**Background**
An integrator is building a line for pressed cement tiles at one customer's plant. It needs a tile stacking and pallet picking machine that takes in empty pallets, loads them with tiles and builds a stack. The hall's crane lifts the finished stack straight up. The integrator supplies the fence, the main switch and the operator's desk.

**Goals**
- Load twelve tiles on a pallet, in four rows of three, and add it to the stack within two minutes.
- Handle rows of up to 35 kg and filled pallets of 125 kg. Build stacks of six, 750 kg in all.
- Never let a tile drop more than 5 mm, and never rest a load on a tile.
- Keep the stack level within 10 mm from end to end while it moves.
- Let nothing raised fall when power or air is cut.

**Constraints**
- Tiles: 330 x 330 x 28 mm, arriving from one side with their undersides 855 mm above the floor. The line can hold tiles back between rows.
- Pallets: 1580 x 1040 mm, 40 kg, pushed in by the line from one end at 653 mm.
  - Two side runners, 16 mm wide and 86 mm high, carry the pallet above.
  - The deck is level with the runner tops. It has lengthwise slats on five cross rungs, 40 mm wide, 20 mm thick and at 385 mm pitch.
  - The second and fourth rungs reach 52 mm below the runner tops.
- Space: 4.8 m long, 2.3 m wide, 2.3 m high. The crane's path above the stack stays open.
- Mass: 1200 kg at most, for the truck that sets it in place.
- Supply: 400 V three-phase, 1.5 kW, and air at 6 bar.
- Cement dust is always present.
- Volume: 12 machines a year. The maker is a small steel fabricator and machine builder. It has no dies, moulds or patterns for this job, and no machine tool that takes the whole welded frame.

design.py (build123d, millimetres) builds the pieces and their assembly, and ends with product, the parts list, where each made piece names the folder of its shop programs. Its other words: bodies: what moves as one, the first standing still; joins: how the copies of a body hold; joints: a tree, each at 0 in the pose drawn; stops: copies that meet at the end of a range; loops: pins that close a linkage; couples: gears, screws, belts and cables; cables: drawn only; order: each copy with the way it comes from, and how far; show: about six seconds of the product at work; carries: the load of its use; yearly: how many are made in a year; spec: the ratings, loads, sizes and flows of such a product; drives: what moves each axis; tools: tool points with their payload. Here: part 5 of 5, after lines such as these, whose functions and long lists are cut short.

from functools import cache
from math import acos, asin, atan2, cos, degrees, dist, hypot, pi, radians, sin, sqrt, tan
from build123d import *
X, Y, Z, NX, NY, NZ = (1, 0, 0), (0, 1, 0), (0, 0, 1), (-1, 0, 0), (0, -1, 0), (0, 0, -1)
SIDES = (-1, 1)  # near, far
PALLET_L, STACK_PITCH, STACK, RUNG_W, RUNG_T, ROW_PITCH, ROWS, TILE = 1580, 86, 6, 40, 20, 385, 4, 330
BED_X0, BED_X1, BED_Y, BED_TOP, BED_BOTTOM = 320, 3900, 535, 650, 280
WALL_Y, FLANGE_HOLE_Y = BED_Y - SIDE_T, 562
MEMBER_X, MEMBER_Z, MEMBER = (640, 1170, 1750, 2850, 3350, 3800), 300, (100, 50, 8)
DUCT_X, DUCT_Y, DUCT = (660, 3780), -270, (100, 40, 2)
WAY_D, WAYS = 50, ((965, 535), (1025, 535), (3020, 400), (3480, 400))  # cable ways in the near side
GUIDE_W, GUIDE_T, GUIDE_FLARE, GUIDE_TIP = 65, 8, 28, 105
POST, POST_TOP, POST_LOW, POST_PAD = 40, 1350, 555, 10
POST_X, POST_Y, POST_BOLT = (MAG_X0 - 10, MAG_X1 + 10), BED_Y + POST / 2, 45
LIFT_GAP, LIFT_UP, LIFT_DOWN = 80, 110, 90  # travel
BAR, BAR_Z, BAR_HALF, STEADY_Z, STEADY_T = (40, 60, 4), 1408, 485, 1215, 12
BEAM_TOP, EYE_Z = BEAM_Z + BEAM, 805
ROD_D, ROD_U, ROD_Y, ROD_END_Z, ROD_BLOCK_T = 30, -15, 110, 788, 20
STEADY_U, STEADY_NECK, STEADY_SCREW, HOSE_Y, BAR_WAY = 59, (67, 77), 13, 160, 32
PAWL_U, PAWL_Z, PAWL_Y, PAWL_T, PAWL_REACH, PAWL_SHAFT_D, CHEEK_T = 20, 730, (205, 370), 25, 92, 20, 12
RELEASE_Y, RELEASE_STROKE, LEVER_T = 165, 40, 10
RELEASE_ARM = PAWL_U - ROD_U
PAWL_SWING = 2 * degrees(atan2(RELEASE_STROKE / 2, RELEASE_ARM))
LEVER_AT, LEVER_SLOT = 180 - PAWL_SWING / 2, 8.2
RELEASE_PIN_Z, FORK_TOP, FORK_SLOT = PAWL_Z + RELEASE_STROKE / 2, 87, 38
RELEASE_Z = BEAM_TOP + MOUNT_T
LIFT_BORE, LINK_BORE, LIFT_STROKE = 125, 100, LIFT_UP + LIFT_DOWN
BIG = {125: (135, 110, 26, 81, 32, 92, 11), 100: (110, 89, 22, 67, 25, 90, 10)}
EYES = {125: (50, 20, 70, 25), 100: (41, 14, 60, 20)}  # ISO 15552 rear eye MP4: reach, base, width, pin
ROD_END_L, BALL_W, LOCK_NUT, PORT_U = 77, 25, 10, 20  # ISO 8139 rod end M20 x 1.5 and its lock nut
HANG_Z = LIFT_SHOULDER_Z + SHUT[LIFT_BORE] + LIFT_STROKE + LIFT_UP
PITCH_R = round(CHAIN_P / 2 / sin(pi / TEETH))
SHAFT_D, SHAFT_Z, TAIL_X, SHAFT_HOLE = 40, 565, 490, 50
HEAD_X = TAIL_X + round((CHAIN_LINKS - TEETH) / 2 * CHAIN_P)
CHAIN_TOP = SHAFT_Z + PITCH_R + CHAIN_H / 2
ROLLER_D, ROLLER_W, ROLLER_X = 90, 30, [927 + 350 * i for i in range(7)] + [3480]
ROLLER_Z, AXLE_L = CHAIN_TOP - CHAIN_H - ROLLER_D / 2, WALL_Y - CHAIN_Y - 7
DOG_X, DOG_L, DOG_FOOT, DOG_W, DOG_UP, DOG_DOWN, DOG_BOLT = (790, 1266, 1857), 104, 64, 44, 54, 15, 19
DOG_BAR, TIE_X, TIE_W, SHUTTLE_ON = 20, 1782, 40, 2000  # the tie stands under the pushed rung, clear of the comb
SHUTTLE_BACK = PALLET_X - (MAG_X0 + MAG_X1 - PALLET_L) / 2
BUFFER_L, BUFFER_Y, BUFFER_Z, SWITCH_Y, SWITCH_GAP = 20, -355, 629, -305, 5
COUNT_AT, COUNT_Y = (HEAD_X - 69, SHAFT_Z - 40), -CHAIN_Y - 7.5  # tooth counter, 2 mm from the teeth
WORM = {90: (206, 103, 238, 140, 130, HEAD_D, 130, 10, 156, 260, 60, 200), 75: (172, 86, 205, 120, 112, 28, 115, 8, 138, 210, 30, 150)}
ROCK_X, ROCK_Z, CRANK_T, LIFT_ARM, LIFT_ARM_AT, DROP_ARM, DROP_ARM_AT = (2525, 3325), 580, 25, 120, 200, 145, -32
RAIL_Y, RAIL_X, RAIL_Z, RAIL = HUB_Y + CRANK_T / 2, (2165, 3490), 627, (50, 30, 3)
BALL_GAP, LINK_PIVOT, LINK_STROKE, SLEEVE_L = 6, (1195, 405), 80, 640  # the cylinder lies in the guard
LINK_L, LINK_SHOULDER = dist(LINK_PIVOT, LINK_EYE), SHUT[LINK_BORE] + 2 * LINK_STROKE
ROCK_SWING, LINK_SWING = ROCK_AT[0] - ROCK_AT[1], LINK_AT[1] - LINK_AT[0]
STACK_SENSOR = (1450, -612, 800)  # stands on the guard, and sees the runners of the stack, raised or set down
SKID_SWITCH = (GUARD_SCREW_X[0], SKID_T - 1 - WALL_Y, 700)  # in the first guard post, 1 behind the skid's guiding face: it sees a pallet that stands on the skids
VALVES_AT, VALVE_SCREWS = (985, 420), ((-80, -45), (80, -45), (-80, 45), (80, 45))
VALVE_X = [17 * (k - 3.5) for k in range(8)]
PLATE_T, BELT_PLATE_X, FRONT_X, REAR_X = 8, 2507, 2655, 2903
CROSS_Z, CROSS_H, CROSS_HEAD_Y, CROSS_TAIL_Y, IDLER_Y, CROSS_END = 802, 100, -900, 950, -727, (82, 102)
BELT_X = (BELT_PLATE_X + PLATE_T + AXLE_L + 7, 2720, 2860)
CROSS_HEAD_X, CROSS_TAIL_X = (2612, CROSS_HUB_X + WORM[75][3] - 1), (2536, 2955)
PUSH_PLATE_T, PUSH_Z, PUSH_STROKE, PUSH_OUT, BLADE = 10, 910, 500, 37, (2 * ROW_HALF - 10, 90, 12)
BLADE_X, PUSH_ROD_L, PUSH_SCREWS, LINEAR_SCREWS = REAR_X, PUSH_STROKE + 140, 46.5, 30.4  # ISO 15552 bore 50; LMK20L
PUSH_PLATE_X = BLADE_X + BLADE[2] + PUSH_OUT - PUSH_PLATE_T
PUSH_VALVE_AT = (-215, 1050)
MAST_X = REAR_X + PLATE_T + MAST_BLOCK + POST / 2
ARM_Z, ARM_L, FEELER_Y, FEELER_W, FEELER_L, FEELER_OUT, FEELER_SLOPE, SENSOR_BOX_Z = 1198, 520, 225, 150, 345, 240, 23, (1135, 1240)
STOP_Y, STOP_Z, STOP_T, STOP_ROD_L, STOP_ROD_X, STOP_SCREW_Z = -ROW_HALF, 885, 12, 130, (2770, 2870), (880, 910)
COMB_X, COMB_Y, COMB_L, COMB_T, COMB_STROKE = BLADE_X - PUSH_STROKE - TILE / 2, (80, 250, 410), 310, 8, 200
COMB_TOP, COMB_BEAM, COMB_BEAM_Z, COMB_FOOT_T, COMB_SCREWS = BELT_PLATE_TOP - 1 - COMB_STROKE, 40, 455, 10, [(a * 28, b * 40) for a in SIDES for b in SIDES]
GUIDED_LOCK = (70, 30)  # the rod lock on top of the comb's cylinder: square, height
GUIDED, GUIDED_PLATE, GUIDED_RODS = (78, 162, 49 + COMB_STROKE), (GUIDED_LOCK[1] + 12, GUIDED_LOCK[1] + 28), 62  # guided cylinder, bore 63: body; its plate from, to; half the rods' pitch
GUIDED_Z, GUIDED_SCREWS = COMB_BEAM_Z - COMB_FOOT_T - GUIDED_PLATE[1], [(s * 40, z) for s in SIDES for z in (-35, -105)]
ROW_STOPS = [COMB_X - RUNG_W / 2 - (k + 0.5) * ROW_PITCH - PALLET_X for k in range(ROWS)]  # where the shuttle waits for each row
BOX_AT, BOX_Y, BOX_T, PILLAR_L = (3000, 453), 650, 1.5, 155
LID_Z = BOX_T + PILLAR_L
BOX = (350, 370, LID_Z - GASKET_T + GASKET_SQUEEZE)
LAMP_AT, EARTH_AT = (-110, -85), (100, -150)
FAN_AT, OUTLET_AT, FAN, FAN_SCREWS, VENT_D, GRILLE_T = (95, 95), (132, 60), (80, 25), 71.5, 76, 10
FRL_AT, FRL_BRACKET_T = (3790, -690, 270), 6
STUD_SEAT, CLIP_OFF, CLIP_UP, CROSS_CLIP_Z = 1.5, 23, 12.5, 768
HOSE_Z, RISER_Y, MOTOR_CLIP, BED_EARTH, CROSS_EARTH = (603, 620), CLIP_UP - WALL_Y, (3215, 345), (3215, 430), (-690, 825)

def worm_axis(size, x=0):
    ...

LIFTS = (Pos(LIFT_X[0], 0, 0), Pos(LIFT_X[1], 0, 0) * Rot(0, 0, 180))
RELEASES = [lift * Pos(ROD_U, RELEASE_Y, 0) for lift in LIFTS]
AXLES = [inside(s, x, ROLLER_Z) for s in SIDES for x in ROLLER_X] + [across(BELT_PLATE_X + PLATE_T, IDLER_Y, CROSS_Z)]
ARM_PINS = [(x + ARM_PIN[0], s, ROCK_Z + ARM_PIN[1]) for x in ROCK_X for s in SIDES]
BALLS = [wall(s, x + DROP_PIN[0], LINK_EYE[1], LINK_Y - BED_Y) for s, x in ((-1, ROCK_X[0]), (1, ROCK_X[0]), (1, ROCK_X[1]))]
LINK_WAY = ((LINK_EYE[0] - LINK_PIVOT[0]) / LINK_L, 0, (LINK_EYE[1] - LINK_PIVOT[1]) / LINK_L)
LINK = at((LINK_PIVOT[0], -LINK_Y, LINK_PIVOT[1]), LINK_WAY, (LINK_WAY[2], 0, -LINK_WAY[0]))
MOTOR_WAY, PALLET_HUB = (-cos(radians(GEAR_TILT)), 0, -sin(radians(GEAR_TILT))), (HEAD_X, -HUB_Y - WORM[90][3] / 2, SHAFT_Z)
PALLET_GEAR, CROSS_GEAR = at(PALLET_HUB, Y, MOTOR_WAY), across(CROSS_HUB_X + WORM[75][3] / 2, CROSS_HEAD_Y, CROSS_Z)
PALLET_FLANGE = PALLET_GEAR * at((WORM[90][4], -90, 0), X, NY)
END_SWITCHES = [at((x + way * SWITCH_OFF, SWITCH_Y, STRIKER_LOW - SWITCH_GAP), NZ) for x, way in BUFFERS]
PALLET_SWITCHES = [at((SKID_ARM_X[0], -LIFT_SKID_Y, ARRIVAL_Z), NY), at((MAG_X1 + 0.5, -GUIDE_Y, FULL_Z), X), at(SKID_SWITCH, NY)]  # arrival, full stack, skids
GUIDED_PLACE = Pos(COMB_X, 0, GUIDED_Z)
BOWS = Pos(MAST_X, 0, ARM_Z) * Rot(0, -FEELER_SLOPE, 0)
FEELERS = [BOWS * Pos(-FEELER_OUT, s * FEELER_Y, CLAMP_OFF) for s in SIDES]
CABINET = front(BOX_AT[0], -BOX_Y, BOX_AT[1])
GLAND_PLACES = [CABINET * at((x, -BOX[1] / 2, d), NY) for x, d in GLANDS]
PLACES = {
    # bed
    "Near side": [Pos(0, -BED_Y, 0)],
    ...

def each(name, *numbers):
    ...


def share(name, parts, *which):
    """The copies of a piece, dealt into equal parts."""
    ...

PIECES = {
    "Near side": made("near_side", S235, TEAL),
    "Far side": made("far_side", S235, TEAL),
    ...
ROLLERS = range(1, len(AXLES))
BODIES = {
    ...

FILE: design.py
    "head shaft": [*each("Head shaft"), *each("Head sprocket"), *each("Head key"), *share("Sprocket screw", 2, 1), *each("Head insert"), *each("Shaft spacer"), *share("Insert screw", 4, 1),
        *each("Pallet worm wheel"), *each("Pallet gear key"), *share("End washer", 6, 4), *share("End lock washer", 6, 4), *share("End screw", 6, 4)],
    "shuttle": [*each("Dog bar"), *each("Shuttle tie"), *each("Striker"), *each("Dog"), *each("Dog bolt"), *each("Dog nut"), *each("Chain bolt"), *each("Chain nut")],
    "pallet rotor": [*each("Pallet rotor")],
    "cross head": [*share("End washer", 6, 5), *share("End lock washer", 6, 5), *share("End screw", 6, 5), *each("Cross head shaft"), *share("Pulley", 5, 0, 1), *share("Pulley key", 5, 0, 1),
        *share("Pulley screw", 5, 0, 1), *share("Cross insert", 2, 0), *share("Cross insert screw", 2, 0), *each("Cross worm wheel"), *each("Cross gear key")],
    "link barrel": [*each("Link cylinder")],
    "cross tail": [*each("Cross tail shaft"), *share("Pulley", 5, 2, 3, 4), *share("Pulley key", 5, 2, 3, 4), *share("Pulley screw", 5, 2, 3, 4), *share("Cross insert", 2, 1),
        *share("Cross insert screw", 2, 1)],
    "idler": [*each("Belt idler"), "Roller bearing-17", "Circlip-17"],
    "cross rotor": [*each("Cross rotor")],
    "pusher": [*each("Pusher piston"), *each("Pusher rod"), *each("Pusher blade"), *each("Blade screw")],
    "comb": [*each("Comb piston"), *each("Comb foot"), *each("Comb screw"), *each("Comb beam"), *each("Comb blade")],
    **{f"roller {n}": [f"Support roller-{n}", f"Roller bearing-{n}", f"Circlip-{n}"] for n in ROLLERS},
}


def joined(how, name, *partners):
    """The copies of a piece, dealt out evenly among the partners."""
    copies = each(name)
    return [[copy, partners[i * len(partners) // len(copies)], how] for i, copy in enumerate(copies)]


def welded(name, *partners):
    return joined("weld", name, *partners)


BED_SIDES = ("Near side-1", "Far side-1")
CRANKS = (*each("Bell crank", 1, 2), "Lift arm-1", "Bell crank-3")
OUTRIGGERS, BEAMS = ("Near outrigger-1", "Far outrigger-1"), ("Outer beam-1", "Inner beam-1")
BED_MEMBERS, END_TIE = each("Comb member") + each("Cross member")[:-1], each("Cross member")[-1]
DIN_UNITS = (("Inverter", "Power supply", "Breaker", "Contactor"), ("PLC", "Safety relay", "Brake relay", "Terminal strip"))
JOINS = [
    # bed
    *[[member, side, "weld"] for member in BED_MEMBERS for side in BED_SIDES], *welded("Joint plate", *BED_SIDES, *OUTRIGGERS),
    *[join for name in ("Arch strip", "Right leg", "Take-up post", "Take-up block", "Rest gusset", "Skid lug") for join in welded(name, *BED_SIDES)],
    *[join for name in ("Cylinder bracket", "Stop shelf", "Guard post", "Guard block", "Box standoff", "Air bracket") for join in welded(name, BED_SIDES[0])],
    *welded("Left leg", *BED_SIDES[::-1]), *welded("Buffer post", *each("Stop shelf")), *[["Cable duct-1", m, "weld"] for m in BED_MEMBERS[:-1]],
    *welded("Foot channel", *each("Foot plate")), *welded("Foot gusset", *each("Foot plate")), *welded("Foot gusset", *each("Foot channel")), *welded("Skid tab", *each("Skid")),
    # magazine
    *[[END_TIE, side, "weld"] for side in OUTRIGGERS], *welded("Outer post", *OUTRIGGERS), *welded("Inner post", *each("Post pad")), *welded("Gate guide", "Front guide-2"),
    *welded("Rear guide", "Outer post-2", "Inner post-2"), *welded("End guide", *each("Rear guide")), *welded("Front guide", "Outer post-1", "Inner post-1", "Front guide-1"),
    *welded("Rear rail", "Rear guide-1"), *welded("Rear rail", "Rear guide-2"),
    *[join for name in ("Cylinder bar", "Steady plate") for ends in (each("End guide"), ("Front guide-3", "Gate guide-1")) for join in welded(name, *ends)],
    *welded("Hanger lug", *each("Cylinder bar")), *welded("Rod block", *each("Cylinder bar")),
    # lifts
    *welded("Beam cap", *BEAMS), *welded("Cheek", *BEAMS), *welded("Bush tube", *BEAMS),
    *joined("press", "Pawl bush", *each("Cheek")), *joined("press", "Guide bush", *each("Bush tube")), *joined("press", "Fork guide", *BEAMS),
    *joined("press", "Pawl pin", *each("Pawl")), *joined("press", "Lever pin", *each("Release lever")), *joined("press", "Fork pin", *each("Release fork")),
    # pallet conveyor and side linkage
    *joined("press", "Roller bearing", *each("Support roller"), "Belt idler-1"), *welded("Dog bar", "Shuttle tie-1"), *welded("Striker", "Shuttle tie-1"),
    *joined("press", "Arm bush", *CRANKS), *[[crank, f"Rock shaft-{1 + k // 2}", "clamp"] for k, crank in enumerate(CRANKS)],
    *welded("Cylinder lug", "Cylinder bracket-1"), *welded("Cover nut", "Linkage guard-1"),
    # cross unit
    *welded("Rail lug", *each("Lift rail"), *each("Lift rail")), *welded("Lift rail", "Front plate-1"), *welded("Lift rail", "Rear plate-1"), *welded("Post block", "Rear plate-1"),
    *[join for name in ("End stay", "Pusher stay") for p in ("Belt plate-1", "Front plate-1", "Rear plate-1") for join in welded(name, p)], *welded("Pusher stay", "Pusher plate-1"),
    *[join for name in ("Short slider", "Long slider") for stay in each("End stay") for join in welded(name, stay)],
    *welded("Apron", "Belt plate-1"), *welded("Apron rib", "Belt plate-1"), *welded("Nose arm", "Front plate-1"),
    *welded("Skid arm", *each("Lift rail")), *welded("Skid arm", *each("Lifting skid")), *welded("Switch post", "Skid arm-1"),
    *welded("Belt lip", "Short slider-1", *each("Long slider")), *welded("Jack block", "Front plate-1", "Rear plate-1"), *joined("snap", "Photo sensor", *each("Sensor bow")),
    # comb
    *welded("Comb mount", "Comb member-1"), *welded("Comb foot", "Comb beam-1"), *welded("Comb blade", "Comb beam-1"),
    # control box, earth studs and clips
    *joined("glue", "Lid gasket", "Box lid-1"), *welded("Earth stud", "Control box-1", "Box lid-1", BED_SIDES[0], "Rear plate-1"),
    *welded("Clip stud", BED_SIDES[0], BED_SIDES[0], OUTRIGGERS[0], "Front guide-3", "Front guide-3", BED_SIDES[0], "Rear plate-1"),
    *[join for rail, names in zip(each("DIN rail"), DIN_UNITS) for name in names for join in joined("snap", name, rail)],
]


def spot(place, x=0, y=0, z=0):
    return [round(v, 3) for v in (place * Pos(x, y, z)).position]


def joint(kind, moves, on, at, axis, limits=None, **more):
    return {"name": moves, "type": kind, "on": on, "moves": moves, "at": list(at), "axis": list(axis), **({"range": list(limits)} if limits else {}), **more}


ENDS = ("outer", "inner")
CHAIN_FEED = pi * PITCH_R / 180  # mm a degree
NEAR_PIN, FAR_EYES = [(x, -RAIL_Y, z) for x, s, z in ARM_PINS if s < 0], [spot(p) for p in BALLS[1:]]
JOINTS = [
    *[joint("slide", f"{end} lift", "frame", spot(lift, z=EYE_Z), Z, (-LIFT_DOWN, LIFT_UP)) for end, lift in zip(ENDS, LIFTS)],
    *[joint("slide", f"{end} release", f"{end} lift", spot(p, z=RELEASE_PIN_Z), NZ, (0, RELEASE_STROKE)) for end, p in zip(ENDS, RELEASES)],
    *[joint("hinge", f"{end} pawls", f"{end} lift", spot(lift, PAWL_U, 0, PAWL_Z), way, (0, PAWL_SWING)) for end, lift, way in zip(ENDS, LIFTS, (NY, Y))],
    joint("hinge", "head shaft", "frame", (HEAD_X, 0, SHAFT_Z), Y, (-SHUTTLE_BACK / CHAIN_FEED, SHUTTLE_ON / CHAIN_FEED)),
    joint("hinge", "tail shaft", "frame", (TAIL_X, 0, SHAFT_Z), Y),
    joint("hinge", "pallet rotor", "frame", spot(PALLET_GEAR * worm_axis(90)), MOTOR_WAY),
    joint("slide", "shuttle", "frame", (DOG_X[1], 0, CHAIN_TOP), X, (-SHUTTLE_BACK, SHUTTLE_ON)),
    *[joint("hinge", f"roller {n}", "frame", spot(AXLES[n - 1], z=AXLE_L + 7), Y) for n in ROLLERS],
    joint("hinge", "link barrel", "frame", spot(LINK), Y, (0, LINK_SWING)),
    joint("slide", "link rod", "link barrel", spot(LINK, z=LINK_SHOULDER), [-v for v in LINK_WAY], (0, LINK_STROKE)),
    *[joint("hinge", f"{which} rocker", "frame", (x, 0, ROCK_Z), Y, (0, ROCK_SWING)) for which, x in zip(("first", "second"), ROCK_X)],
    joint("hinge", "tie rod", "first rocker", FAR_EYES[0], NY, (0, ROCK_SWING)),
    joint("hinge", "cross unit", "first rocker", NEAR_PIN[0], NY, (0, ROCK_SWING)),
    joint("hinge", "cross head", "cross unit", (BELT_X[1], CROSS_HEAD_Y, CROSS_Z), X),
    joint("hinge", "cross tail", "cross unit", (BELT_X[1], CROSS_TAIL_Y, CROSS_Z), X),
    joint("hinge", "idler", "cross unit", (BELT_X[0], IDLER_Y, CROSS_Z), X),
    joint("hinge", "cross rotor", "cross unit", spot(CROSS_GEAR * worm_axis(75)), Y),
    joint("slide", "pusher", "cross unit", (BLADE_X, 0, PUSH_Z), NX, (0, PUSH_STROKE)),
    joint("slide", "comb", "frame", spot(GUIDED_PLACE), Z, (0, COMB_STROKE)),
]
LOOPS = [
    *[{"between": [f"{end} pawls", f"{end} release"], "type": "slot", "at": spot(p, z=RELEASE_PIN_Z), "axis": Y, "along": [s * RELEASE_ARM, 0, RELEASE_STROKE / 2]} for end, p, s in zip(ENDS, RELEASES, SIDES)],
    {"between": ["link rod", "first rocker"], "at": spot(BALLS[0]), "axis": Y},
    {"between": ["tie rod", "second rocker"], "at": FAR_EYES[1], "axis": Y},
    {"between": ["cross unit", "second rocker"], "at": NEAR_PIN[1], "axis": Y},
]
COUPLES = [
    {"follows": "pallet rotor", "drive": "head shaft", "ratio": WORM[90][10], "between": ["Pallet rotor-1", "Pallet worm wheel-1"], "unit": True},
    {"follows": "tail shaft", "drive": "head shaft", "between": ["Sprocket-1", "Head sprocket-1"], "belt": "Chain-1"},
    {"follows": "shuttle", "drive": "head shaft", "ratio": CHAIN_FEED, "between": ["Dog bar-1", "Head sprocket-1"], "belt": "Chain-1"},
    *[{"follows": f"roller {n}", "drive": "head shaft", "between": [f"Support roller-{n}", f"Head sprocket-{1 + far}"], "belt": f"Chain-{1 + far}"} for n in ROLLERS for far in [n > len(ROLLER_X)]],
    {"follows": "cross rotor", "drive": "cross head", "ratio": WORM[75][10], "between": ["Cross rotor-1", "Cross worm wheel-1"], "unit": True},
    {"follows": "cross tail", "drive": "cross head", "between": ["Pulley-4", "Pulley-1"], "belt": "Long belt-1"},
    {"follows": "idler", "drive": "cross tail", "between": ["Belt idler-1", "Pulley-3"], "belt": "Short belt-1"},
]
STROKES = [("outer lift", "Lift", 1, (-LIFT_DOWN, LIFT_UP)), ("inner lift", "Lift", 2, (-LIFT_DOWN, LIFT_UP)), ("outer release", "Release", 1, (0, RELEASE_STROKE)),
           ("inner release", "Release", 2, (0, RELEASE_STROKE)), ("link rod", "Link", 1, (LINK_STROKE,)), ("pusher", "Pusher", 1, (0, PUSH_STROKE)), ("comb", "Comb", 1, (0, COMB_STROKE))]
STOPS = [
    *[{"joint": name, "at": end, "between": [f"{kind} piston-{n}", f"{kind} cylinder-{n}"]} for name, kind, n, ends in STROKES for end in ends],
    *[{"joint": f"{end} pawls", "at": 0, "between": [pawl, beam]} for end, pawl, beam in zip(ENDS, each("Pawl", 1, 3), BEAMS)],
    *[{"joint": "shuttle", "at": end, "between": ["Striker-1", buffer]} for end, buffer in zip((-SHUTTLE_BACK, SHUTTLE_ON), each("Buffer"))],
    {"joint": "link rod", "at": 0, "between": ["Lift rail-1", "Rest screw-1"]},
]
# Cylinders at 6 bar, less the friction of their seals; gear motors after the worm's losses, their peaks limited by the inverters.
# A lift needs 4450 N for half of six pallets, its carriage and the friction of its bushes. The brakes of lifts, link and comb are their rod locks.
CYLINDERS = {"Lift": (6500, 80, True), "Release": (250, 100, False), "Link": (4200, 80, True), "Pusher": (1100, 250, False), "Comb": (1750, 120, True)}  # N, mm/s, brake
DRIVES = [
    *[{"joint": name, "by": [f"{kind} cylinder-{n}", f"{kind} piston-{n}"], "rated": CYLINDERS[kind][0], "peak": CYLINDERS[kind][0], "speed": CYLINDERS[kind][1], "brake": CYLINDERS[kind][2]} for name, kind, n, _ in STROKES],
    {"joint": "head shaft", "by": ["Pallet motor-1", "Pallet rotor-1"], "rated": 180, "peak": 270, "speed": 140, "brake": True},
    {"joint": "cross head", "by": ["Cross motor-1", "Cross rotor-1"], "rated": 55, "peak": 82, "speed": 280},
]


# ---------------------------------------------------------------- order of assembly
def put(copies, way=Z, travel=200):
    return {"put": [copies] if isinstance(copies, str) else list(copies), "from": list(way), "travel": travel}


def bent(step, *moves):
    """The step with more straight moves on the way out."""
    return {"put": step["put"], "path": [[v * step["travel"] for v in step["from"]], *map(list, moves)]} if moves else step


def fit(name, *numbers, travel=120, way=Z, also=(), then=()):
    """Steps that bring copies in along an axis of their own; also: the other parts of the same bought unit."""
    ways = {}
    for copy in each(name, *numbers):
        n = int(copy.rsplit("-", 1)[1])
        axis = PLACES[name][n - 1] * Pos(way)
        ways.setdefault(tuple(round(v, 4) + 0 for v in axis.position - PLACES[name][n - 1].position), []).extend(f"{part}-{n}" for part in (name, *also))
    return [bent(put(copies, axis, travel), *then) for axis, copies in ways.items()]


def group(name, steps, way, travel, *then):
    return [{"group": name, "steps": steps}, bent(put("@" + name, way, travel), *then)]


def first(*copies):
    return {"put": list(copies)}

def pair(name, near=1, far=2, travel=200, way=1):
    """A near and a far copy, from outside the bed (or from inside)."""
    return [put(each(name, n), (0, s * way, 0), travel) for n, s in ((near, -1), (far, 1))]


def roller(n, wheel):
    bearing = fit("Roller bearing", n, also=["Roller race"], travel=40)
    return group(f"roller {n}", [first(wheel), *bearing, *fit("Circlip", n, travel=30)], bearing[0]["from"], 35, (0, 0, 150))


def earth(n):
    return [step for name in ("Earth lock washer", "Earth lug", "Earth nut") for step in fit(name, n, travel=20)]


def clips(*numbers):
    return [step for name in ("Cable clip", "Clip nut") for step in fit(name, *numbers, travel=20)]


def rod_end(n):
    return [*fit("Lock nut", n, way=NZ, travel=60), put([f"Rod end-{n}", f"Rod end ball-{n}"], fit("Rod end", n, way=NZ)[0]["from"], 80)]


def lift_steps(k):
    """Cylinder, carriage and guide rods of the outer (0) or inner (1) lift."""
    n, out, two, shaft = k + 1, (2 * k - 1, 0, 0), (2 * k + 1, 2 * k + 2), f"{ENDS[k].title()} pawl shaft"
    release = [
        first(f"Release mount-{n}"), *fit("Release cylinder", n, also=["Release piston"], travel=80), put(f"Fork nut-{n}", NZ),
        *group(f"{ENDS[k]} fork", [first(f"Release fork-{n}"), *fit("Fork pin", n, travel=40)], NZ, 200),
    ]
    along_slot = (-cos(radians(LEVER_AT)), -sin(radians(LEVER_AT)), 0)
    carriage = [
        first(BEAMS[k]), put(f"Beam cap-{two[0]}", fit("Beam cap", two[0])[0]["from"]), *fit("Beam cap", two[1], way=NZ), put(share("Cheek", 2, k), NZ), put(each("Bush tube", *two)),
        *fit("Pawl bush", *range(4 * k + 1, 4 * k + 5), travel=15), put(each("Guide bush", 4 * k + 1, 4 * k + 3), NZ, 200), put(each("Guide bush", 4 * k + 2, 4 * k + 4)),
        *fit("Fork guide", n), *group(f"{ENDS[k]} release", release, Z, 150), *fit("Mount screw", *two), *fit("Release lever", n, way=along_slot), put(each("Pawl", *two), NZ),
        *fit(shaft, travel=900), *fit("Lever pin", n, travel=60), *fit("Pawl pin", *two, travel=60),
    ]
    return [
        *group(f"{ENDS[k]} cylinder", [first(f"Lift cylinder-{n}", f"Lift piston-{n}"), *rod_end(n)], out, 200),
        *fit("Hanger pin", n, travel=125), *fit("Pin washer", n + 3, travel=25), *fit("Pin nut", n + 3, travel=25),
        *group(f"{ENDS[k]} carriage", carriage, NZ, 400), *fit("Eye bush", *two, way=NZ, travel=50),
        *fit("Cylinder pin", n, travel=110), *fit("Pin washer", n), *fit("Pin nut", n),
        put(each("Guide rod", *two), NZ, 700), *fit("Guide rod screw", *two),
    ]


BED_STEPS = [
    first("Near side-1"), put(BED_MEMBERS, Y), put("Cable duct-1"), put(each("Stop shelf"), Y), *fit("Clip stud", 1, 2, 6), *fit("Earth stud", 3), put("Far side-1", Y), *pair("Arch strip", way=-1), *pair("Joint plate", way=-1), put(each("Left leg") + each("Right leg"), NZ),
    *pair("Take-up post"), *pair("Take-up block"), *pair("Rest gusset"), put(each("Buffer post") + each("Guard post"), Z, 400),
    put(["Cylinder bracket-1", "Air bracket-1", *each("Guard block"), *each("Box standoff")], NY), put(each("Cylinder lug"), X), put("Comb mount-1", NX),
    put(share("Skid lug", 2, 0), Y, 50), put(share("Skid lug", 2, 1), NY, 50),
    *[step for n in range(1, 5) for step in group(f"foot {n}", [first(f"Foot plate-{n}"), put(f"Foot channel-{n}"), put(f"Foot gusset-{n}")], NZ, 150)],
    *fit("Foot bolt"), *fit("Foot nut", travel=150), *fit("Rest nut", travel=15), *fit("Rest screw"), *fit("Grommet", travel=30), *fit("Post grommet", travel=30),
    *clips(1, 2, 6), *earth(3),
]
CONVEYOR_STEPS = [
    *fit("Roller axle", *ROLLERS), *fit("Axle lock washer", travel=20), *fit("Axle screw", *ROLLERS, travel=40), *[step for n in ROLLERS for step in roller(n, f"Support roller-{n}")], *fit("Roller washer", *ROLLERS), *fit("Roller screw", *ROLLERS),
    put(each("Sprocket") + each("Head sprocket"), Z, 250),
    *group("tail shaft", [first("Tail shaft-1"), put(each("Sprocket key"))], NY, 1250), *group("head shaft", [first("Head shaft-1"), put(each("Head key"))], NY, 1250),
    *fit("Sprocket screw", travel=25), *fit("Take-up housing", also=["Take-up insert"]),
    put(each("Take-up rail"), NX, 360), *fit("Rail screw"),
    *[put(share(name, 2, k), (0, s, 0)) for name in ("Take-up washer", "Take-up thin nut", "Take-up nut") for k, s in enumerate(SIDES)],
    *[{"put": each("Take-up screw", n), "path": [[280, 0, 0], [0, 100 * (-1) ** n, 0]]} for n in (1, 2)],
    *group("first rock shaft", [first("Rock shaft-1")], NY, 1300), *group("second rock shaft", [first("Rock shaft-2")], NY, 1300),
    *fit("Head bearing", also=["Head insert"], travel=250), *fit("Bed bearing", also=["Bed insert"], travel=250), *fit("Bearing bolt", travel=50), *fit("Bearing nut", travel=25), *fit("Insert screw", travel=12),
    {"put": each("Chain"), "in_place": "threaded"}, *fit("Buffer", travel=40), *fit("End switch", travel=40), *fit("End switch nut", travel=70), *fit("Tooth switch", travel=90), *fit("Tooth switch nut", travel=30),
    *group("shuttle", [first("Shuttle tie-1"), *pair("Dog bar"), put("Striker-1", NZ), put(each("Dog")), *fit("Dog bolt"), *fit("Dog nut")], Z, 200), *fit("Chain bolt", travel=75, then=[(0, 0, 150)]), *fit("Chain nut", travel=15),
    *fit("Shaft spacer", travel=200), put("Pallet gear key-1", Z, 20), put("Torque spacer-1", NY),
    *group("pallet drive", [first("Pallet gearbox-1", "Pallet motor-1", "Pallet rotor-1", "Pallet worm wheel-1"), put("Pallet torque arm-1", Y), *fit("Pallet arm screw")], NY, 250), *fit("Torque bolt", 1), *fit("Torque nut", 1, travel=25),
    *[step for k, s in enumerate(SIDES) for step in group(f"skid {k + 1}", [first(f"Skid-{k + 1}"), put(share("Skid tab", 2, k), (0, s, 0))], Z, 200)], *fit("Skid bolt"),
    *[bent(put(share("Skid nut", 2, k), NZ, 20), (0, s * 200, 0)) for k, s in enumerate(SIDES)],
    put(["Comb cylinder-1", "Comb piston-1"], NX), *fit("Comb cylinder screw"),
    *group("comb", [first("Comb beam-1"), put("Comb foot-1", NZ), put(each("Comb blade"))], Z, 300), *fit("Comb screw"),
]
MAGAZINE_STEPS = [
    first("Rear guide-1"), put("End guide-1", NY), put(each("Rear rail"), Y), put("Outer post-2", NX), put("Rear guide-2", NY), put("End guide-2", NY), put("Inner post-2", Y), put("Post pad-2", NZ),
    put(["Cylinder bar-1", "Steady plate-1"], NX), put(["Cylinder bar-2", "Steady plate-2"], X), put("Front guide-3", X), put("Gate guide-1", NX), put(each("Front guide", 1, 2), NY),
    put(["Outer post-1", "Inner post-1"], NY), put("Post pad-1", NZ), put(OUTRIGGERS, X, 350), *pair("Joint plate", 3, 4, way=-1), put(END_TIE, NZ),
    put(each("Hanger lug", 1, 2) + each("Rod block", 1, 2), NX), put(each("Hanger lug", 3, 4) + each("Rod block", 3, 4), X),
    *fit("Clip stud", 3, 4, 5, travel=20), *clips(3, 4, 5), *fit("Bar grommet", travel=20), *fit("Pallet switch", 2), *fit("Pallet switch nut", 2),
    put(each("Rod steady"), NZ), *fit("Steady screw"), *lift_steps(0), *lift_steps(1), put("Lift hood-1", NX), *fit("Hood screw"), {"put": each("Lift shield"), "path": [[0, 0, 120], [200, 0, 0]]}, *fit("Shield screw"),
]
CROSS_STEPS = [
    first("Front plate-1"), put(each("Pusher stay") + each("End stay"), NX, 450), put("Rear plate-1", X), put("Belt plate-1", NX), put(["Pusher plate-1", *each("Post block")], X),
    put(each("Lift rail"), NZ), put(each("Rail lug"), NZ), put(share("Skid arm", 2, 0), NY), put(share("Skid arm", 2, 1), Y), put(each("Lifting skid"), NZ), put("Switch post-1", NY),
    *fit("Pallet switch", 1), *fit("Pallet switch nut", 1), *fit("Jack block", travel=30), put(["Short slider-1", *each("Long slider")]), put(each("Belt lip")), put(["Apron rib-1", "Nose arm-1"], NX), put("Apron-1", NX),
    *fit("Earth stud", 4, travel=20), *fit("Clip stud", 7, travel=20), *earth(4), *clips(7), put("Nose bar-1", NX), *fit("Nose screw"),
    *group("idler", [first("Roller axle-17"), *roller(17, "Belt idler-1"), *fit("Roller washer", 17), *fit("Roller screw", 17)], Z, 120), *fit("Idler washer", travel=20), *fit("Axle screw", 17, travel=40),
    put(each("Pulley", 1, 2, 4, 5)),
    *group("cross head shaft", [first("Cross head shaft-1"), put(each("Pulley key", 1, 2))], X, 520), *group("cross tail shaft", [first("Cross tail shaft-1"), put(each("Pulley key", 4, 5), Y)], X, 450),
    *fit("Cross bearing", 1, 2, 4, also=["Cross insert"], travel=220), {"put": ["Cross bearing-3", "Cross insert-3"], "path": [[CROSS_TAIL_X[0] - FRONT_X - 2, 0, 0], [0, 200, 0]]},
    put(each("Cross bearing nut")), *fit("Cross bearing bolt", travel=45), *fit("Cross insert screw", travel=10), put("Pulley key-3", Y, 20), put("Pulley-3", NX), *fit("Pulley screw", travel=20), *fit("Jack screw", travel=60),
    {"put": ["Short belt-1", *each("Long belt")], "in_place": "threaded"},
    put(each("Sensor post"), X), *fit("Post screw"), *fit("Sensor arm", way=NZ, travel=540), *fit("Arm screw"),
    *[put(f"Bow clamp-{n}", way, 230 if n in (1, 4) else 80) for n, way in ((1, Y), (2, Y), (4, NY), (3, NY))], *fit("Sensor bow", way=NX, travel=160), *fit("Bow screw"), put(each("Photo sensor"), NZ, 50),
    *fit("Sensor box", also=["Stop button"]), *fit("Sensor box screw"), put("Stop bracket-1", Y, 30), *fit("Bracket screw", travel=70), *fit("Bracket nut", travel=20),
    put("Row stop-1"), put(each("Stop nut")), *fit("Stop rod", travel=STOP_ROD_L),
    *fit("Linear bearing"), *fit("Linear bearing screw"), put(["Pusher cylinder-1", "Pusher piston-1"], X), *fit("Pusher screw", travel=28), put(each("Pusher rod"), X, PUSH_ROD_L),
    put("Pusher blade-1", NX), *fit("Blade screw"), *fit("Pusher valve"), *fit("Valve screw"), put("Entry hood-1"), *fit("Entry lock washer", travel=20), *fit("Entry screw", travel=20),
    put("Cross gear key-1", Z, 20), put("Torque spacer-2", X),
    *group("cross drive", [first("Cross gearbox-1", "Cross motor-1", "Cross rotor-1", "Cross worm wheel-1"), put("Cross torque arm-1", NX), *fit("Cross arm screw")], X, 126, (0, 0, 400)), *fit("Torque bolt", 2, travel=95), *fit("Torque nut", 2, travel=25),
    *fit("End washer", 6), *fit("End lock washer", 6), *fit("End screw", 6),
]
LINKAGE_STEPS = [
    *pair("Crank key", 1, 2), *pair("Crank key", 3, 4),
    *[step for n, crank in enumerate(CRANKS, 1) for step in group(f"crank {n}", [first(crank), *fit("Arm bush", n), *fit("Pinch screw", n)], (0, (-1) ** n, 0), 100)],
    *fit("End washer", 1, 2, 3, 4, 5), *fit("End lock washer", 1, 2, 3, 4, 5), *fit("End screw", 1, 2, 3, 4, 5),
    *group("cross unit", CROSS_STEPS, Z, 400), *fit("Rail pin"),
    *[step for name in ("Pin washer", "Pin nut") for s, copies in ((-1, (6, 8)), (1, (7, 9))) for step in fit(name, *copies, travel=26, then=[(0, 0, -70), (0, s * 300, 0)])], *fit("Ball spacer"),
    *group("link", [first("Link cylinder-1", "Link piston-1"), *fit("Lock nut", 6), *fit("Link sleeve"), *fit("Link screw"), *fit("Lock nut", 7, travel=400), *rod_end(3)], NZ, 150),
    *fit("Cylinder pin", 3), *fit("Pin washer", 3, travel=25), *fit("Pin nut", 3, travel=25),
    *group("tie rod", [first("Tie rod-1"), *rod_end(4), *rod_end(5)], Y, 100), *fit("Eye screw"),
]
BOX_STEPS = [
    first("Control box-1"), *fit("Earth stud", 1), *earth(1), *fit("Gland"), *fit("Gland nut", travel=15, then=[(0, -200, 0)]),
    *fit("Fan"), *fit("Filter grille"), *fit("Fan screw"), *fit("Grille screw"), *fit("Grille nut", travel=15, then=[(0, -200, 0)]),
    *fit("Lid pillar"), *fit("Screw seal", 1, 2, 3, 4), *fit("Pillar screw"), *fit("DIN rail", travel=200), *fit("DIN screw"), *fit("Screw seal", 9, 10, 11, 12), *fit("DIN nut"),
    *fit("Mains inlet"), *fit("Fence socket"), *fit("Panel nut", 1, 2, travel=32),
]
LID_STEPS = [first("Box lid-1"), *fit("Earth stud", 2), *earth(2), *fit("Lid gasket"), *fit("Pilot lamp"), *fit("Panel nut", 3)]
GUARD_STEPS = [first("Linkage guard-1"), *fit("Cover nut", travel=20), put("Stack sensor-1"), put("Stack sensor nut-1"), put("Stack sensor nut-2", NZ, 40)]
ORDER = [
    *BED_STEPS, *CONVEYOR_STEPS, *group("magazine", MAGAZINE_STEPS, Z, 400), *fit("Joint bolt", travel=51), *fit("Joint nut", travel=25), *fit("Pad bolt", travel=40), *fit("Pad nut", travel=25), *LINKAGE_STEPS,
    *group("control box", BOX_STEPS, NY, 200), *fit("Box seal", travel=200), *fit("Box screw", travel=200),
    *[step for names in DIN_UNITS for name in names for step in fit(name, travel=200)],
    *group("box lid", LID_STEPS, NY, 100), *fit("Screw seal", 5, 6, 7, 8), *fit("Lid screw"),
    *fit("Pallet switch", 3), *fit("Pallet switch nut", 3), *fit("Valve terminal"), *fit("Terminal screw"), put("Air unit-1", NY), *fit("Air unit screw"),
    *group("guard", GUARD_STEPS, NY, 200), *fit("Guard lock washer"), *fit("Guard screw"), put("Guard cover-1", NY), *fit("Cover screw"), put("End table-1"), put(each("Funnel")), *fit("Table screw"),
]


# ---------------------------------------------------------------- cables and hoses
def lead(d, finish, *route, r=None):
    """A cable through corners, rounded to r. A name among them says which body carries the corners that follow, a number their radius."""
    body, r, corners, radii = "frame", r or 3.6 * d, [], []
    for item in route:
        if isinstance(item, str):
            body = item
        elif isinstance(item, int):
            r = item
        else:
            corners.append((body, Vector(*item)))
            radii.append(r)
    legs = [b - a for (_, a), (_, b) in zip(corners, corners[1:])]
    through = [(*corners[0], legs[0])]
    for k, (a, b) in enumerate(zip(legs, legs[1:]), 1):
        room = min(a.length * (0.95 if k == 1 else 0.5), b.length * (0.95 if k == len(legs) - 1 else 0.5))
        cut, (body, p) = min(radii[k] * tan(radians(a.get_angle(b)) / 2), room), corners[k]
        through += [(body, q, way) for q, way in ((p - a.normalized() * cut, a), (p + b.normalized() * cut, b)) if (q - through[-1][1]).length > 0.5]
    through.append((*corners[-1], legs[-1]))
    return {"d": d, "finish": finish, "through": [[body, [round(v, 1) for v in p], [round(v, 3) for v in way.normalized()]] for body, p, way in through]}


def on(place, *corners):
    return [spot(place, *c) for c in corners]


def wired(d, finish, *corners):
    """A lead inside the control box: across, up, out from its back."""
    return lead(d, finish, *on(CABINET, *corners))


def gland(n, z, *inside):
    """From a terminal in the box, down through a gland to the height z."""
    return [*on(CABINET, *inside), [*spot(GLAND_PLACES[n])[:2], z]]


def along_duct(dx, dz, dy, x_end):
    """From the top of the valve terminal through the near side, and along the duct."""
    (x, z), y = WAYS[1], DUCT_Y + dy
    return [(x + dx, TERMINAL_Y - dz, TERMINAL_Z), (x + dx, TERMINAL_Y - dz, z + dz), (x + dx, y, z + dz), (x + dx, y, DUCT_FLOOR), (x_end, y, DUCT_FLOOR)]


def out_of_duct(dx, dz, dy, way):
    """The same, then over the duct's near edge and out through another way."""
    (x, z), high = WAYS[way], DUCT_EDGE + dz
    return [*along_duct(dx, -8, dy, x - 160), (x - 80, DUCT_Y + dy, high), (x, DUCT_Y + dy, high), (x, -380, high), (x, -470, z + dz)]


def over_duct(dx, dz, dy, x, y, z):
    """The same, then over the duct's far edge at x, and down to z."""
    return [*along_duct(dx, dz, dy, x - 160), (x - 80, DUCT_Y + dy, DUCT_EDGE), (x, DUCT_Y + dy, DUCT_EDGE), (x, y, DUCT_EDGE), (x, y, z)]


def to_comb(dx, dy, x, y, z, port):
    """The same, and on to the near face of the comb's cylinder."""
    return [*over_duct(dx, 8, dy, x, y, z), (COMB_X, y, z), (COMB_X, -GUIDED[1] / 2 - port, z)]


def beside(corners, high, aside):
    """One line of a bundle that sets out level along corners."""
    points = [Vector(*c) for c in corners]
    ways = [(b - a).normalized() for a, b in zip(points, points[1:])]
    off = Vector(Z) * high + Vector(Z).cross(ways[0]) * aside
    line = [points[0] + off]
    for p, a, b in zip(points[1:], ways, ways[1:]):
        line.append(p + off - a * (off.dot(b) / (1 + a.dot(b))))
        off -= (a + b) * (off.dot(b) / (1 + a.dot(b)))
    return [tuple(p) for p in (*line, points[-1] + off)]


def riser(lift, y, high, aside):
    """From the valve terminal to the cylinder bar of a lift, and out of its side at y. The outer bundle runs through the clips along the near side
    and up behind the guide, the inner one under the flange and up through the post."""
    (x, z), top, lane = WAYS[0], BAR_Z + BAR[1] / 2, LIFT_GAP - GUIDE_T - CLIP_UP
    post_y, bar_x = 3 - FLANGE_HOLE_Y, spot(LIFTS[lift], lane)[0]
    outer = [(bar_x, RISER_Y, top), (bar_x, RISER_Y, HOSE_Z[1]), (400, RISER_Y, HOSE_Z[1]), (470, RISER_Y, HOSE_Z[0]), (790, RISER_Y, HOSE_Z[0]), (880, RISER_Y, z),
             (x + 5, RISER_Y, z), (x + 5, TERMINAL_Y - 5, z), (x + 5, TERMINAL_Y - 5, TERMINAL_Z)]
    inner = [(bar_x, post_y, top), (POST_X[1], post_y, POST_TOP), (POST_X[1], post_y, 600), (x + 30, post_y, 600), (x + 30, post_y, TERMINAL_Z)]
    return beside([*on(LIFTS[lift], (20, y, top), (lane, y, top)), *(outer, inner)[lift]], high, aside)[::-1]


def to_lift(lift, d, finish, y, high, aside, *corners):
    """Up a riser, and on through corners in the lift's own coordinates."""
    return lead(d, finish, 29, *riser(lift, y, high, aside)[:-1], round(3.6 * d), *[c if isinstance(c, (str, int)) else spot(LIFTS[lift], *c) for c in corners])


def to_release(lift, finish, high, aside, start, *corners):
    """One of three lines that hang in a common spiral from the cylinder bar to the carriage, and go on to the release cylinder."""
    (u, y, r), (top, bottom), steps = COIL, COIL_Z, 4 * COIL_TURNS
    spiral = [(u + r * cos(k * pi / 2), y + r * sin(k * pi / 2), top + (bottom - top) * (k - start) / steps) for k in range(start, start + steps + 1)]
    u, y, _ = spiral[0]
    return to_lift(lift, 4, finish, HOSE_Y, high, aside, (u, HOSE_Y + aside, BAR_Z + BAR[1] / 2 + high), (u, y, BAR_Z - 30), 20, *spiral[:steps // 2], f"{ENDS[lift]} lift", *spiral[steps // 2:], 14, *corners)


def lift_lines(lift, loop, finish):
    """Two hoses, the transducer's lead and the lock's hose to the cylinder; two hoses and the reed switches' lead to the release."""
    z, port_u, (rear, nose, lock), (y, lock_y) = BAR_Z + BAR[1] / 2, PORT_U - 9, [HANG_Z - v for v in ports(LIFT_BORE, LIFT_STROKE)], (-79, -71)
    reed_z, back = RELEASE_Z + 55, ROD_U - 18
    return [
        to_lift(lift, 8, finish, -HOSE_Y, 0, 4.3, (-72, 4.3 - HOSE_Y, z), (-72, y, z + 8), (-72, y, rear), (port_u, y, rear)),
        to_lift(lift, 8, AIR, -HOSE_Y, 0, -4.3, (-35, -4.3 - HOSE_Y, z), (-60, -4.3 - HOSE_Y, 1370), 120, (loop, y, 1255), (-58, y, 1170), 29, (-46, y, nose), (port_u, y, nose)),
        to_lift(lift, 4, SIGNAL, -HOSE_Y, -6.1, 4.1, (-6, 4.1 - HOSE_Y, z - 6.1), (-6, 4.1 - HOSE_Y, 1345), (-45, -135, 1345), (-95, -48, 1340), (-BIG[LIFT_BORE][0] / 2, -48, 1340)),
        to_lift(lift, 4, AIR, -HOSE_Y, -7, 0, (4, -HOSE_Y, z - 7), (4, -HOSE_Y, 1320), (-42, -135, 1300), (-42, lock_y, 1280), (-42, lock_y, lock), (-6, lock_y, lock)),
        to_release(lift, AIR, 6.1, 4.1, 0, (COIL[0] + COIL[2], COIL[1], RELEASE_Z + 10), (-56, COIL[1], RELEASE_Z + 10), (-56, RELEASE_Y, RELEASE_Z + 10), (back, RELEASE_Y, RELEASE_Z + 10)),
        to_release(lift, AIR, 7, 0, 3, (-56, RELEASE_Y, COIL_Z[1] - 30), (-56, RELEASE_Y, RELEASE_Z + 59 + RELEASE_STROKE), (back, RELEASE_Y, RELEASE_Z + 59 + RELEASE_STROKE)),
        to_release(lift, SIGNAL, 6.1, -4.1, 2, (COIL[0] - COIL[2], COIL[1], reed_z), (COIL[0] - COIL[2], RELEASE_Y, reed_z), (back - 1, RELEASE_Y, reed_z)),
    ]


def ports(bore, stroke):
    """From a cylinder's eye to its rear port, its front port and the port of its lock."""
    eye, (_, _, cap, length, _, lock, _) = EYES[bore][0], BIG[bore]
    return eye + cap / 2, eye + length + stroke - cap / 2, eye + length + stroke + lock / 2


def to_link(d, finish, valve, y, high, *port):
    """From the top of a valve to the link cylinder."""
    x = VALVES_AT[0] + VALVE_X[valve]
    return lead(d, finish, (x, y, TERMINAL_Z - 5), (x, y, high), "link barrel", *on(LINK, (LINK_PIVOT[1] - high, *port[1:]), port))


def through_clip(dy, dz):
    """From under the box, behind it and through the clip on the near side."""
    x, z = MOTOR_CLIP
    return [(3030 - 3 * dy, -605 + 2 * dy, 160 + 5 * dz), (3065 - dz, -BED_Y - CLIP_UP + dy, z + dz), (x + 40, -BED_Y - CLIP_UP + dy, z + dz)]


def cross_clip(dx, dy):
    """Up through the clip on the rear plate of the cross unit."""
    return [(REAR_X + PLATE_T + CLIP_UP + dx, CROSS_EARTH[0] + dy, CROSS_CLIP_Z + dz) for dz in (-78, 24)]


POWER, SIGNAL, CORE, EARTH = "#2c2c2e PVC", "#3c3e42 PVC", "blue plastic", "#7fb030 plastic"
AIR, SUPPLY, PILOT = "#6f8794 plastic", "#c8b65a plastic", "#2f7fb5 plastic"
TERMINAL_Y, TERMINAL_Z, DUCT_FLOOR, DUCT_EDGE = -BED_Y - 35, VALVES_AT[1] + 55, MEMBER_Z + MEMBER[0] + 10, MEMBER_Z + MEMBER[0] + DUCT[1] + 18
COIL, COIL_Z, COIL_TURNS = (-28, 205, 25), (1200, 1030), 4
LINK_PORTS, COMB_LOCK_Z = ports(LINK_BORE, LINK_STROKE), GUIDED_Z + GUIDED_LOCK[1] / 2
REAR_PORT_X = PUSH_PLATE_X + PUSH_PLATE_T + 91 + PUSH_STROKE
SENSOR_BOX_LOW, VALVE_FACE = sum(SENSOR_BOX_Z) / 2 - 72, PUSH_PLATE_X + PUSH_PLATE_T + 26
# Chains, belts and lifts are open, so the machine runs only inside the line's fence. The line's desk stands outside it, 1100 high and in sight
#   of the machine. It has the lockable main switch, which lies ahead of the inlet, and the reset, start, stop and emergency stop buttons. These
#   buttons and the fence's door switch come in at the fence socket. Nothing on the machine starts it
# 400 V three-phase, 10 A, at the inlet: terminals, breaker C10, contactor, two inverters (2.3 A, 3.5 A peak), then 4 x 1.5 mm2 to the
#   pallet motor (1.9 A) and the cross motor (1.1 A).
# 230 V, one pole and the neutral, from the breaker's load side: the power supply, and the brake relay with its rectifier, whose own lead reaches
#   the pallet motor's brake (0.2 A).
# 24 V, 5 A, from the power supply: PLC, safety relay, fan, valves (1.8 A), sensors and lamp (0.6 A).
# PLC outputs: both inverters, the brake relay, the lamp, the dump valve, the valve terminal (lifts, pawls, side linkage, comb, rod locks) and,
#   through the near sensor box, the pusher valve. They take their 24 V through the safety relay.
# PLC inputs through the valve terminal: home, end and tooth switches, the lifts' transducers, the reed switches of pawls, link and comb, the
#   stack sensor, the skid switch and the full-stack switch. Through the sensor boxes, the pusher's reed switches and the arrival switch. The
#   pressure switch comes by the air unit's lead.
# No shaft couples the lifts: each has a transducer and a proportional valve, which keep them within 5 mm of each other over the whole stroke.
#   rise only while both pawl shafts report shut, and the shuttle leaves only when the pallet has gone up: the skid switch is free and the stack
#   sensor covered. The shuttle creeps over its last 10 mm, and moves only while the comb reports down.
# An emergency stop (at the desk or on either sensor post) or the door switch opens both channels of the safety relay. That drops the contactor,
#   the brake relay and the dump valve: springs shut the rod locks of lifts, link and comb, and no air stays trapped. The desk's reset only makes the
#   relay ready; its start button fills the cylinders softly, frees the locks and goes on with the cycle. The posts' stops reach the relay by their
#   own cores in the sensor boxes' cable, in series with the desk's stop and the door switch; no stop passes through the PLC.
# Earth: 2.5 mm2 from the earth terminal to a stud each on the box, its lid, the bed and the cross unit; the motors through their cables.
# Air at 6 bar comes in at the air unit: a 12 mm hose feeds the valve terminal, an 8 mm hose the pusher valve. One 3/2 valve frees the locks of the
#   lifts, the other those of link and comb, each through a 4 mm hose.
CABLES = [
    # in the control box
    wired(8, POWER, (155, -105, 115), (118, -105, 115), (100, -100, 28), (100, -34, 25), (42, -34, 25), (42, -67, 25)),
    wired(7, POWER, (28, -67, 16), (28, -32, 16), (-72, -22, 16), (-72, 14.5, 16)),
    wired(7, POWER, (-74, 99.5, 40), (-74, 130, 40), (-20, 130, 40), (-20, 95.5, 40)),
    wired(7, POWER, (-18, 18.5, 55), (-18, -41, 55), (36, -41, 55), (36, -14.5, 55)),
    wired(7, POWER, (60, -14.5, 55), (60, -42, 55), (112, -42, 55), (112, -14.5, 55)),
    wired(4, CORE, (-100, 99.5, 40), (-100, 138, 40), (-133, 138, 40), (-133, 119.5, 40)),
    wired(4, CORE, (-64, 99.5, 28), (-64, 116, 28), (-1, 116, 28), (-1, 0, 28), (-8, -25, 28), (-8, -55, 28)),
    wired(4, CORE, (-140, -5.5, 40), (-140, -45, 40)),
    wired(4, CORE, (-120, -5.5, 70), (-120, -25, 70), (-37, -25, 70), (-37, -45, 70)),
    wired(4, CORE, (-27, -45, 64), (-27, 18.5, 64)),
    wired(4, CORE, (-36, -145, 52), (-36, -163, 52), (-68, -163, 52), (-68, -145, 52)),
    wired(4, CORE, (-75, -145, 18), (-75, -166, 18), (-8, -166, 18), (-8, -135, 18)),
    wired(4, CORE, (-90, -45, 55), (-90, -12, 55), (-90, 2, 110), (7, 5, 110)),
    wired(4, CORE, (68, -14.5, 78), (68, -32, 78), (98, -32, 78), (98, -14.5, 78)),
    wired(7, SIGNAL, (155, -50, 115), (40, -50, 115), (10, -70, 112), (-19.5, -70, 112)),
    wired(4, CORE, (*LAMP_AT, LID_Z + BOX_T - 30), (*LAMP_AT, 105), (-140, -165, 105), (-140, -165, 55), (-140, -145, 55)),
    wired(4, EARTH, (30, -123, 15), (30, EARTH_AT[1], 12), (60, EARTH_AT[1], 6.2), (EARTH_AT[0] - 21, EARTH_AT[1], 6.2)),
    wired(4, EARTH, (45, -85, 54), (45, -85, 110), (60, -26, 146), (EARTH_AT[0], -8, LID_Z - 5), (EARTH_AT[0], -39, LID_Z - 5)),
    lead(5, EARTH, *gland(5, 215, (50, -123, 35)), (3075, -600, 215), (3110, -580, BED_EARTH[1]), (3160, -540, BED_EARTH[1]), (BED_EARTH[0] - 21, -540, BED_EARTH[1])),
    lead(5, EARTH, *gland(4, 190, (15, -123, 35)), (2950, -730, 190), (2808, -720, 190), (2808, -655, 330), (2808, -655, 560),
         "cross unit", (2805, -693, 675), *cross_clip(-4.5, -3), (REAR_X + 13, CROSS_EARTH[0], CROSS_EARTH[1] - 21)),
    *[wired(3, colour, (x, -5.5, 82), (x, -24, 82), (x, -34, 140), (x + 30, -44, 140), (x + 198, -105, 140), (x + 198, -135, 131), (x + 198, BOX_T + FAN[1] - BOX[1] / 2, 131)) for x, colour in ((-134, CORE), (-126, "red plastic"))],
    # motors
    lead(9, POWER, *gland(6, 115, (15, -14.5, 93), (15, -45, 93), (-5, -110, 95)), *through_clip(0, -4.5), (3275, -600, 285), *on(PALLET_FLANGE, (98, 18, 190), (98, 18, 115)), r=50),
    lead(6, POWER, *gland(3, 170, (-11, -135, 35), (-11, -144, 35), (-20, -168, 35)), *through_clip(-3.5, 4), (3285, -585, 300), *on(PALLET_FLANGE, (98, -18, 190), (98, -18, 115)), r=35),
    lead(9, POWER, *gland(7, 160, (100, -14.5, 93), (100, -50, 93), (30, -110, 95)), (3130, -680, 160), (3205, -645, 260), (3235, -640, 410), (3225, -680, 560), (3330, -700, 640),
         "cross unit", (3250, -713, 727), (3138.5, -713, 727), r=60),
    # signals
    lead(9, SIGNAL, *gland(0, 105, (-125, -145, 35)), (2790, -625, 150), (2830, -590, WAYS[2][1] + 8), (WAYS[2][0], -590, WAYS[2][1] + 8), *out_of_duct(4, 8, -20, 2)[::-1], r=36),
    lead(8, SIGNAL, *gland(2, 135, (-55, -145, 35)), (2890, -730, 135), (2790, -700, 160), (2785, -642, 330), (2790, -642, 560),
         "cross unit", (2790, -668, 690), *cross_clip(3.5, 3), (MAST_X + 5, -652, 900), (MAST_X + 5, -652, SENSOR_BOX_LOW), r=45),
    wired(4, CORE, (-55, -178, 35), (-55, -163, 35), (-29, -163, 35), (-29, -145, 35)),  # that cable's two stop channels branch off to the safety relay
    lead(6, SIGNAL, *gland(1, 150, (-90, -145, 35)), *through_clip(3.5, 4), (3690, -550, 340), (3690, -675, 275), (FRL_AT[0] - 70, -675, 275), r=30),
    lead(4, SIGNAL, *along_duct(15, 8, 0, 0)[:2], (WAYS[1][0] + 15, SWITCH_Y, WAYS[1][1] + 8), (1110, SWITCH_Y, 490), *on(END_SWITCHES[0], (0, 0, 117), (0, 0, 80))),
    lead(4, SIGNAL, *along_duct(10, 8, -2, 3660), (3720, DUCT_Y - 2, 470), *on(END_SWITCHES[1], (0, 0, 137), (0, 0, 80))),
    lead(4, SIGNAL, *out_of_duct(13, 0, -10, 3), (WAYS[3][0], -578, WAYS[3][1]), (3540, -578, COUNT_AT[1]), (COUNT_AT[0], -578, COUNT_AT[1]), (COUNT_AT[0], COUNT_Y - 80, COUNT_AT[1])),
    lead(4, SIGNAL, *to_comb(5, 10, 2160, -165, 300, 0)),
    lead(4, SIGNAL, 29, *riser(1, -HOSE_Y, -6.1, -4.1)[:-4], 14, (POST_X[1] - 3, -552, POST_TOP - 20), (POST_X[1] - 3, -543, POST_TOP + 20), (1640, -543, POST_TOP + 20),
         *on(PALLET_SWITCHES[1], (40, 90, 55), (40, 0, 97), (0, 0, 97), (0, 0, 80))),
    to_link(4, SIGNAL, 7, -615, 520, -BIG[LINK_BORE][0] / 2, 37, EYES[LINK_BORE][0] + 40),
    lead(4, SIGNAL, *[(VALVES_AT[0] + VALVE_X[6], STACK_SENSOR[1], z) for z in (TERMINAL_Z - 5, 660)], (*STACK_SENSOR[:2], 660), (*STACK_SENSOR[:2], STACK_SENSOR[2] - 88)),
    lead(4, SIGNAL, *[(VALVES_AT[0] + VALVE_X[0], SKID_SWITCH[1] - 100, z) for z in (TERMINAL_Z - 5, 600)], *on(PALLET_SWITCHES[2], (0, 0, 100), (0, 0, 80))),
    lead(4, SIGNAL, "cross unit", *on(PALLET_SWITCHES[0], (0, 0, 80), (0, 0, 130)), (2700, -715, 662), (2927, -715, 662), *cross_clip(3, -5.5), (MAST_X - 8, -675, 900), (MAST_X - 8, -675, SENSOR_BOX_LOW)),
    lead(5, SIGNAL, "cross unit", (MAST_X + 22, -662, SENSOR_BOX_LOW), (MAST_X + 22, -662, 860), (MAST_X + 42, -610, 860), (MAST_X + 42, 600, 860), (MAST_X + 22, 645, 860), (MAST_X + 22, 645, SENSOR_BOX_LOW)),
    lead(5, SIGNAL, "cross unit", (MAST_X + 14, -672, SENSOR_BOX_LOW), (MAST_X + 14, -672, 850), (3015, -625, 868), (3015, -250, 870), (3015, -250, 1065), (VALVE_FACE, -250, 1065)),
    lead(4, SIGNAL, "cross unit", (MAST_X + 22, -645, SENSOR_BOX_LOW), (MAST_X + 22, -645, 885), (3060, -560, 885), (3060, -60, 885), (3002, -60, 965), (3002, -16, 965), (3002, -16, PUSH_Z + 32)),
    *[lead(3, SIGNAL, "cross unit", *on(bow * Rot(0, FEELER_SLOPE, 0), (30, 0, -3), (44, 0, 3)), *on(BOWS, (-170, s * (FEELER_Y + 66), 14), (-45, s * (FEELER_Y + 66), 9), (-14, s * 335, -13), (0, s * 360, -13), (0, s * 560, -13)),
           (MAST_X + 48, s * 580, ARM_Z - 14), (MAST_X + 48, s * 660, ARM_Z - 14), (MAST_X + 32, s * 660, ARM_Z - 14)) for s, bow in zip(SIDES, FEELERS)],
    # air
    lead(12, SUPPLY, (FRL_AT[0] - 70, -700, 260), (3665, -700, 260), (3700, -700, 110), (3570, -690, 45), (3300, -615, 150), (3150, -615, 255), (WAYS[2][0], -615, 255), (WAYS[2][0], -600, WAYS[2][1] - 8),
         *out_of_duct(-8, -8, -34, 2)[::-1], r=43),
    lead(8, PILOT, (FRL_AT[0] - 70, -706, 280), (3675, -706, 280), (3675, -775, 380), (3480, -785, 340), (3370, -775, 570), "cross unit", (3440, -660, 720), (3250, -500, 800), (3030, -240, 850), (3030, -225, 1035), (VALVE_FACE, -225, 1035), r=50),
    lead(8, SUPPLY, "cross unit", (VALVE_FACE - 12, PUSH_VALVE_AT[0] + 45, 1068), (VALVE_FACE - 11, 0, 1068), (VALVE_FACE - 11, 0, PUSH_Z + 50), r=100),
    lead(8, AIR, "cross unit", (VALVE_FACE, -190, 1035), (3040, -190, 1035), (3120, -80, 965), (REAR_PORT_X - 110, 0, 955), (REAR_PORT_X, 0, 1005), (REAR_PORT_X, 0, PUSH_Z + 50)),
    lead(8, AIR, *to_comb(-12, 34, 2130, -135, GUIDED_Z - 20, 10)),
    lead(8, AIR, *to_comb(-3, 22, 2145, -150, GUIDED_Z + 20 - GUIDED[2], 10)),
    lead(4, AIR, *over_duct(-18, 0, 42, 2115, 0, COMB_LOCK_Z), (COMB_X - GUIDED_LOCK[0] / 2 - 10, 0, COMB_LOCK_Z)),
    *[to_link(8, AIR, valve, -595, high, PORT_U - 9, 66.5, z) for valve, high, z in zip((7, 6), (510, 525), LINK_PORTS)],
    to_link(4, AIR, 5, -595, 540, -6, 59, LINK_PORTS[2]),
    *lift_lines(0, -96, SUPPLY), *lift_lines(1, -80, AIR),
]

FILLED_KG, ROW_KG = 125, 35

product = {
    "name": "Tile stacking and pallet picking machine", "yearly": 12,
    "pieces": PIECES, "bodies": BODIES, "joins": JOINS, "joints": JOINTS, "loops": LOOPS, "couples": COUPLES, "stops": STOPS, "drives": DRIVES, "cables": CABLES, "order": ORDER,
    "tools": [
        *[{"on": beam, "at": spot(lift, PAWL_U + PAWL_REACH - 12, 0, PAWL_Z), "payload_kg": STACK * FILLED_KG / 2} for beam, lift in zip(BEAMS, LIFTS)],
        {"on": "Shuttle tie-1", "at": [TIE_X, 0, CHAIN_TOP + DOG_BAR], "payload_kg": FILLED_KG},
        {"on": "Pusher blade-1", "at": [BLADE_X, 0, PUSH_Z], "payload_kg": ROW_KG},
        {"on": "Comb beam-1", "at": [COMB_X, 0, COMB_TOP], "payload_kg": ROW_KG},
    ],
    "carries": [
        *[{"on": each(name), "newtons": 10 * kg} for name, kg in (("Pawl", STACK * FILLED_KG), ("Skid", STACK * FILLED_KG), ("Lifting skid", FILLED_KG), ("Comb blade", ROW_KG))],
        {"on": ["Short slider-1", *each("Long slider")], "newtons": 10 * ROW_KG},
    ],
    "show": [
        {"move": {"outer lift": LIFT_UP, "inner lift": LIFT_UP, "link rod": LINK_STROKE}, "seconds": 0.5},  # the stack rises, and the linkage picks an empty pallet up
        {"move": {"head shaft": SHUTTLE_ON / CHAIN_FEED}, "seconds": 1.1},  # the dogs run under it
        {"move": {"link rod": 0}, "seconds": 0.4},  # and it is set down in front of them
        {"move": {"head shaft": ROW_STOPS[0] / CHAIN_FEED, "cross head": 720}, "seconds": 0.6},  # it goes to its first stop, and a row of tiles comes in
        {"move": {"comb": COMB_STROKE}, "seconds": 0.4},
        {"move": {"pusher": PUSH_STROKE}, "seconds": 0.5},  # the row slides level onto the comb
        {"move": {"pusher": 0, "comb": 0}, "seconds": 0.5},  # which lowers it onto the pallet
        {"move": {"head shaft": -SHUTTLE_BACK / CHAIN_FEED}, "seconds": 1.1},  # the pallet goes on under the stack
        {"move": {"outer lift": -LIFT_DOWN, "inner lift": -LIFT_DOWN, "outer release": RELEASE_STROKE, "inner release": RELEASE_STROKE}, "seconds": 0.6},  # the stack lands on it
        {"move": {"outer release": 0, "inner release": 0}, "seconds": 0.3},  # the pawls close under it
        {"move": {"outer lift": LIFT_UP, "inner lift": LIFT_UP}, "seconds": 0.5},
    ],
    "spec": {
        "grams": 1000000,
        "size": [4260, 2040, 2030], "volts": 400, "watts": 1500,
    },
}
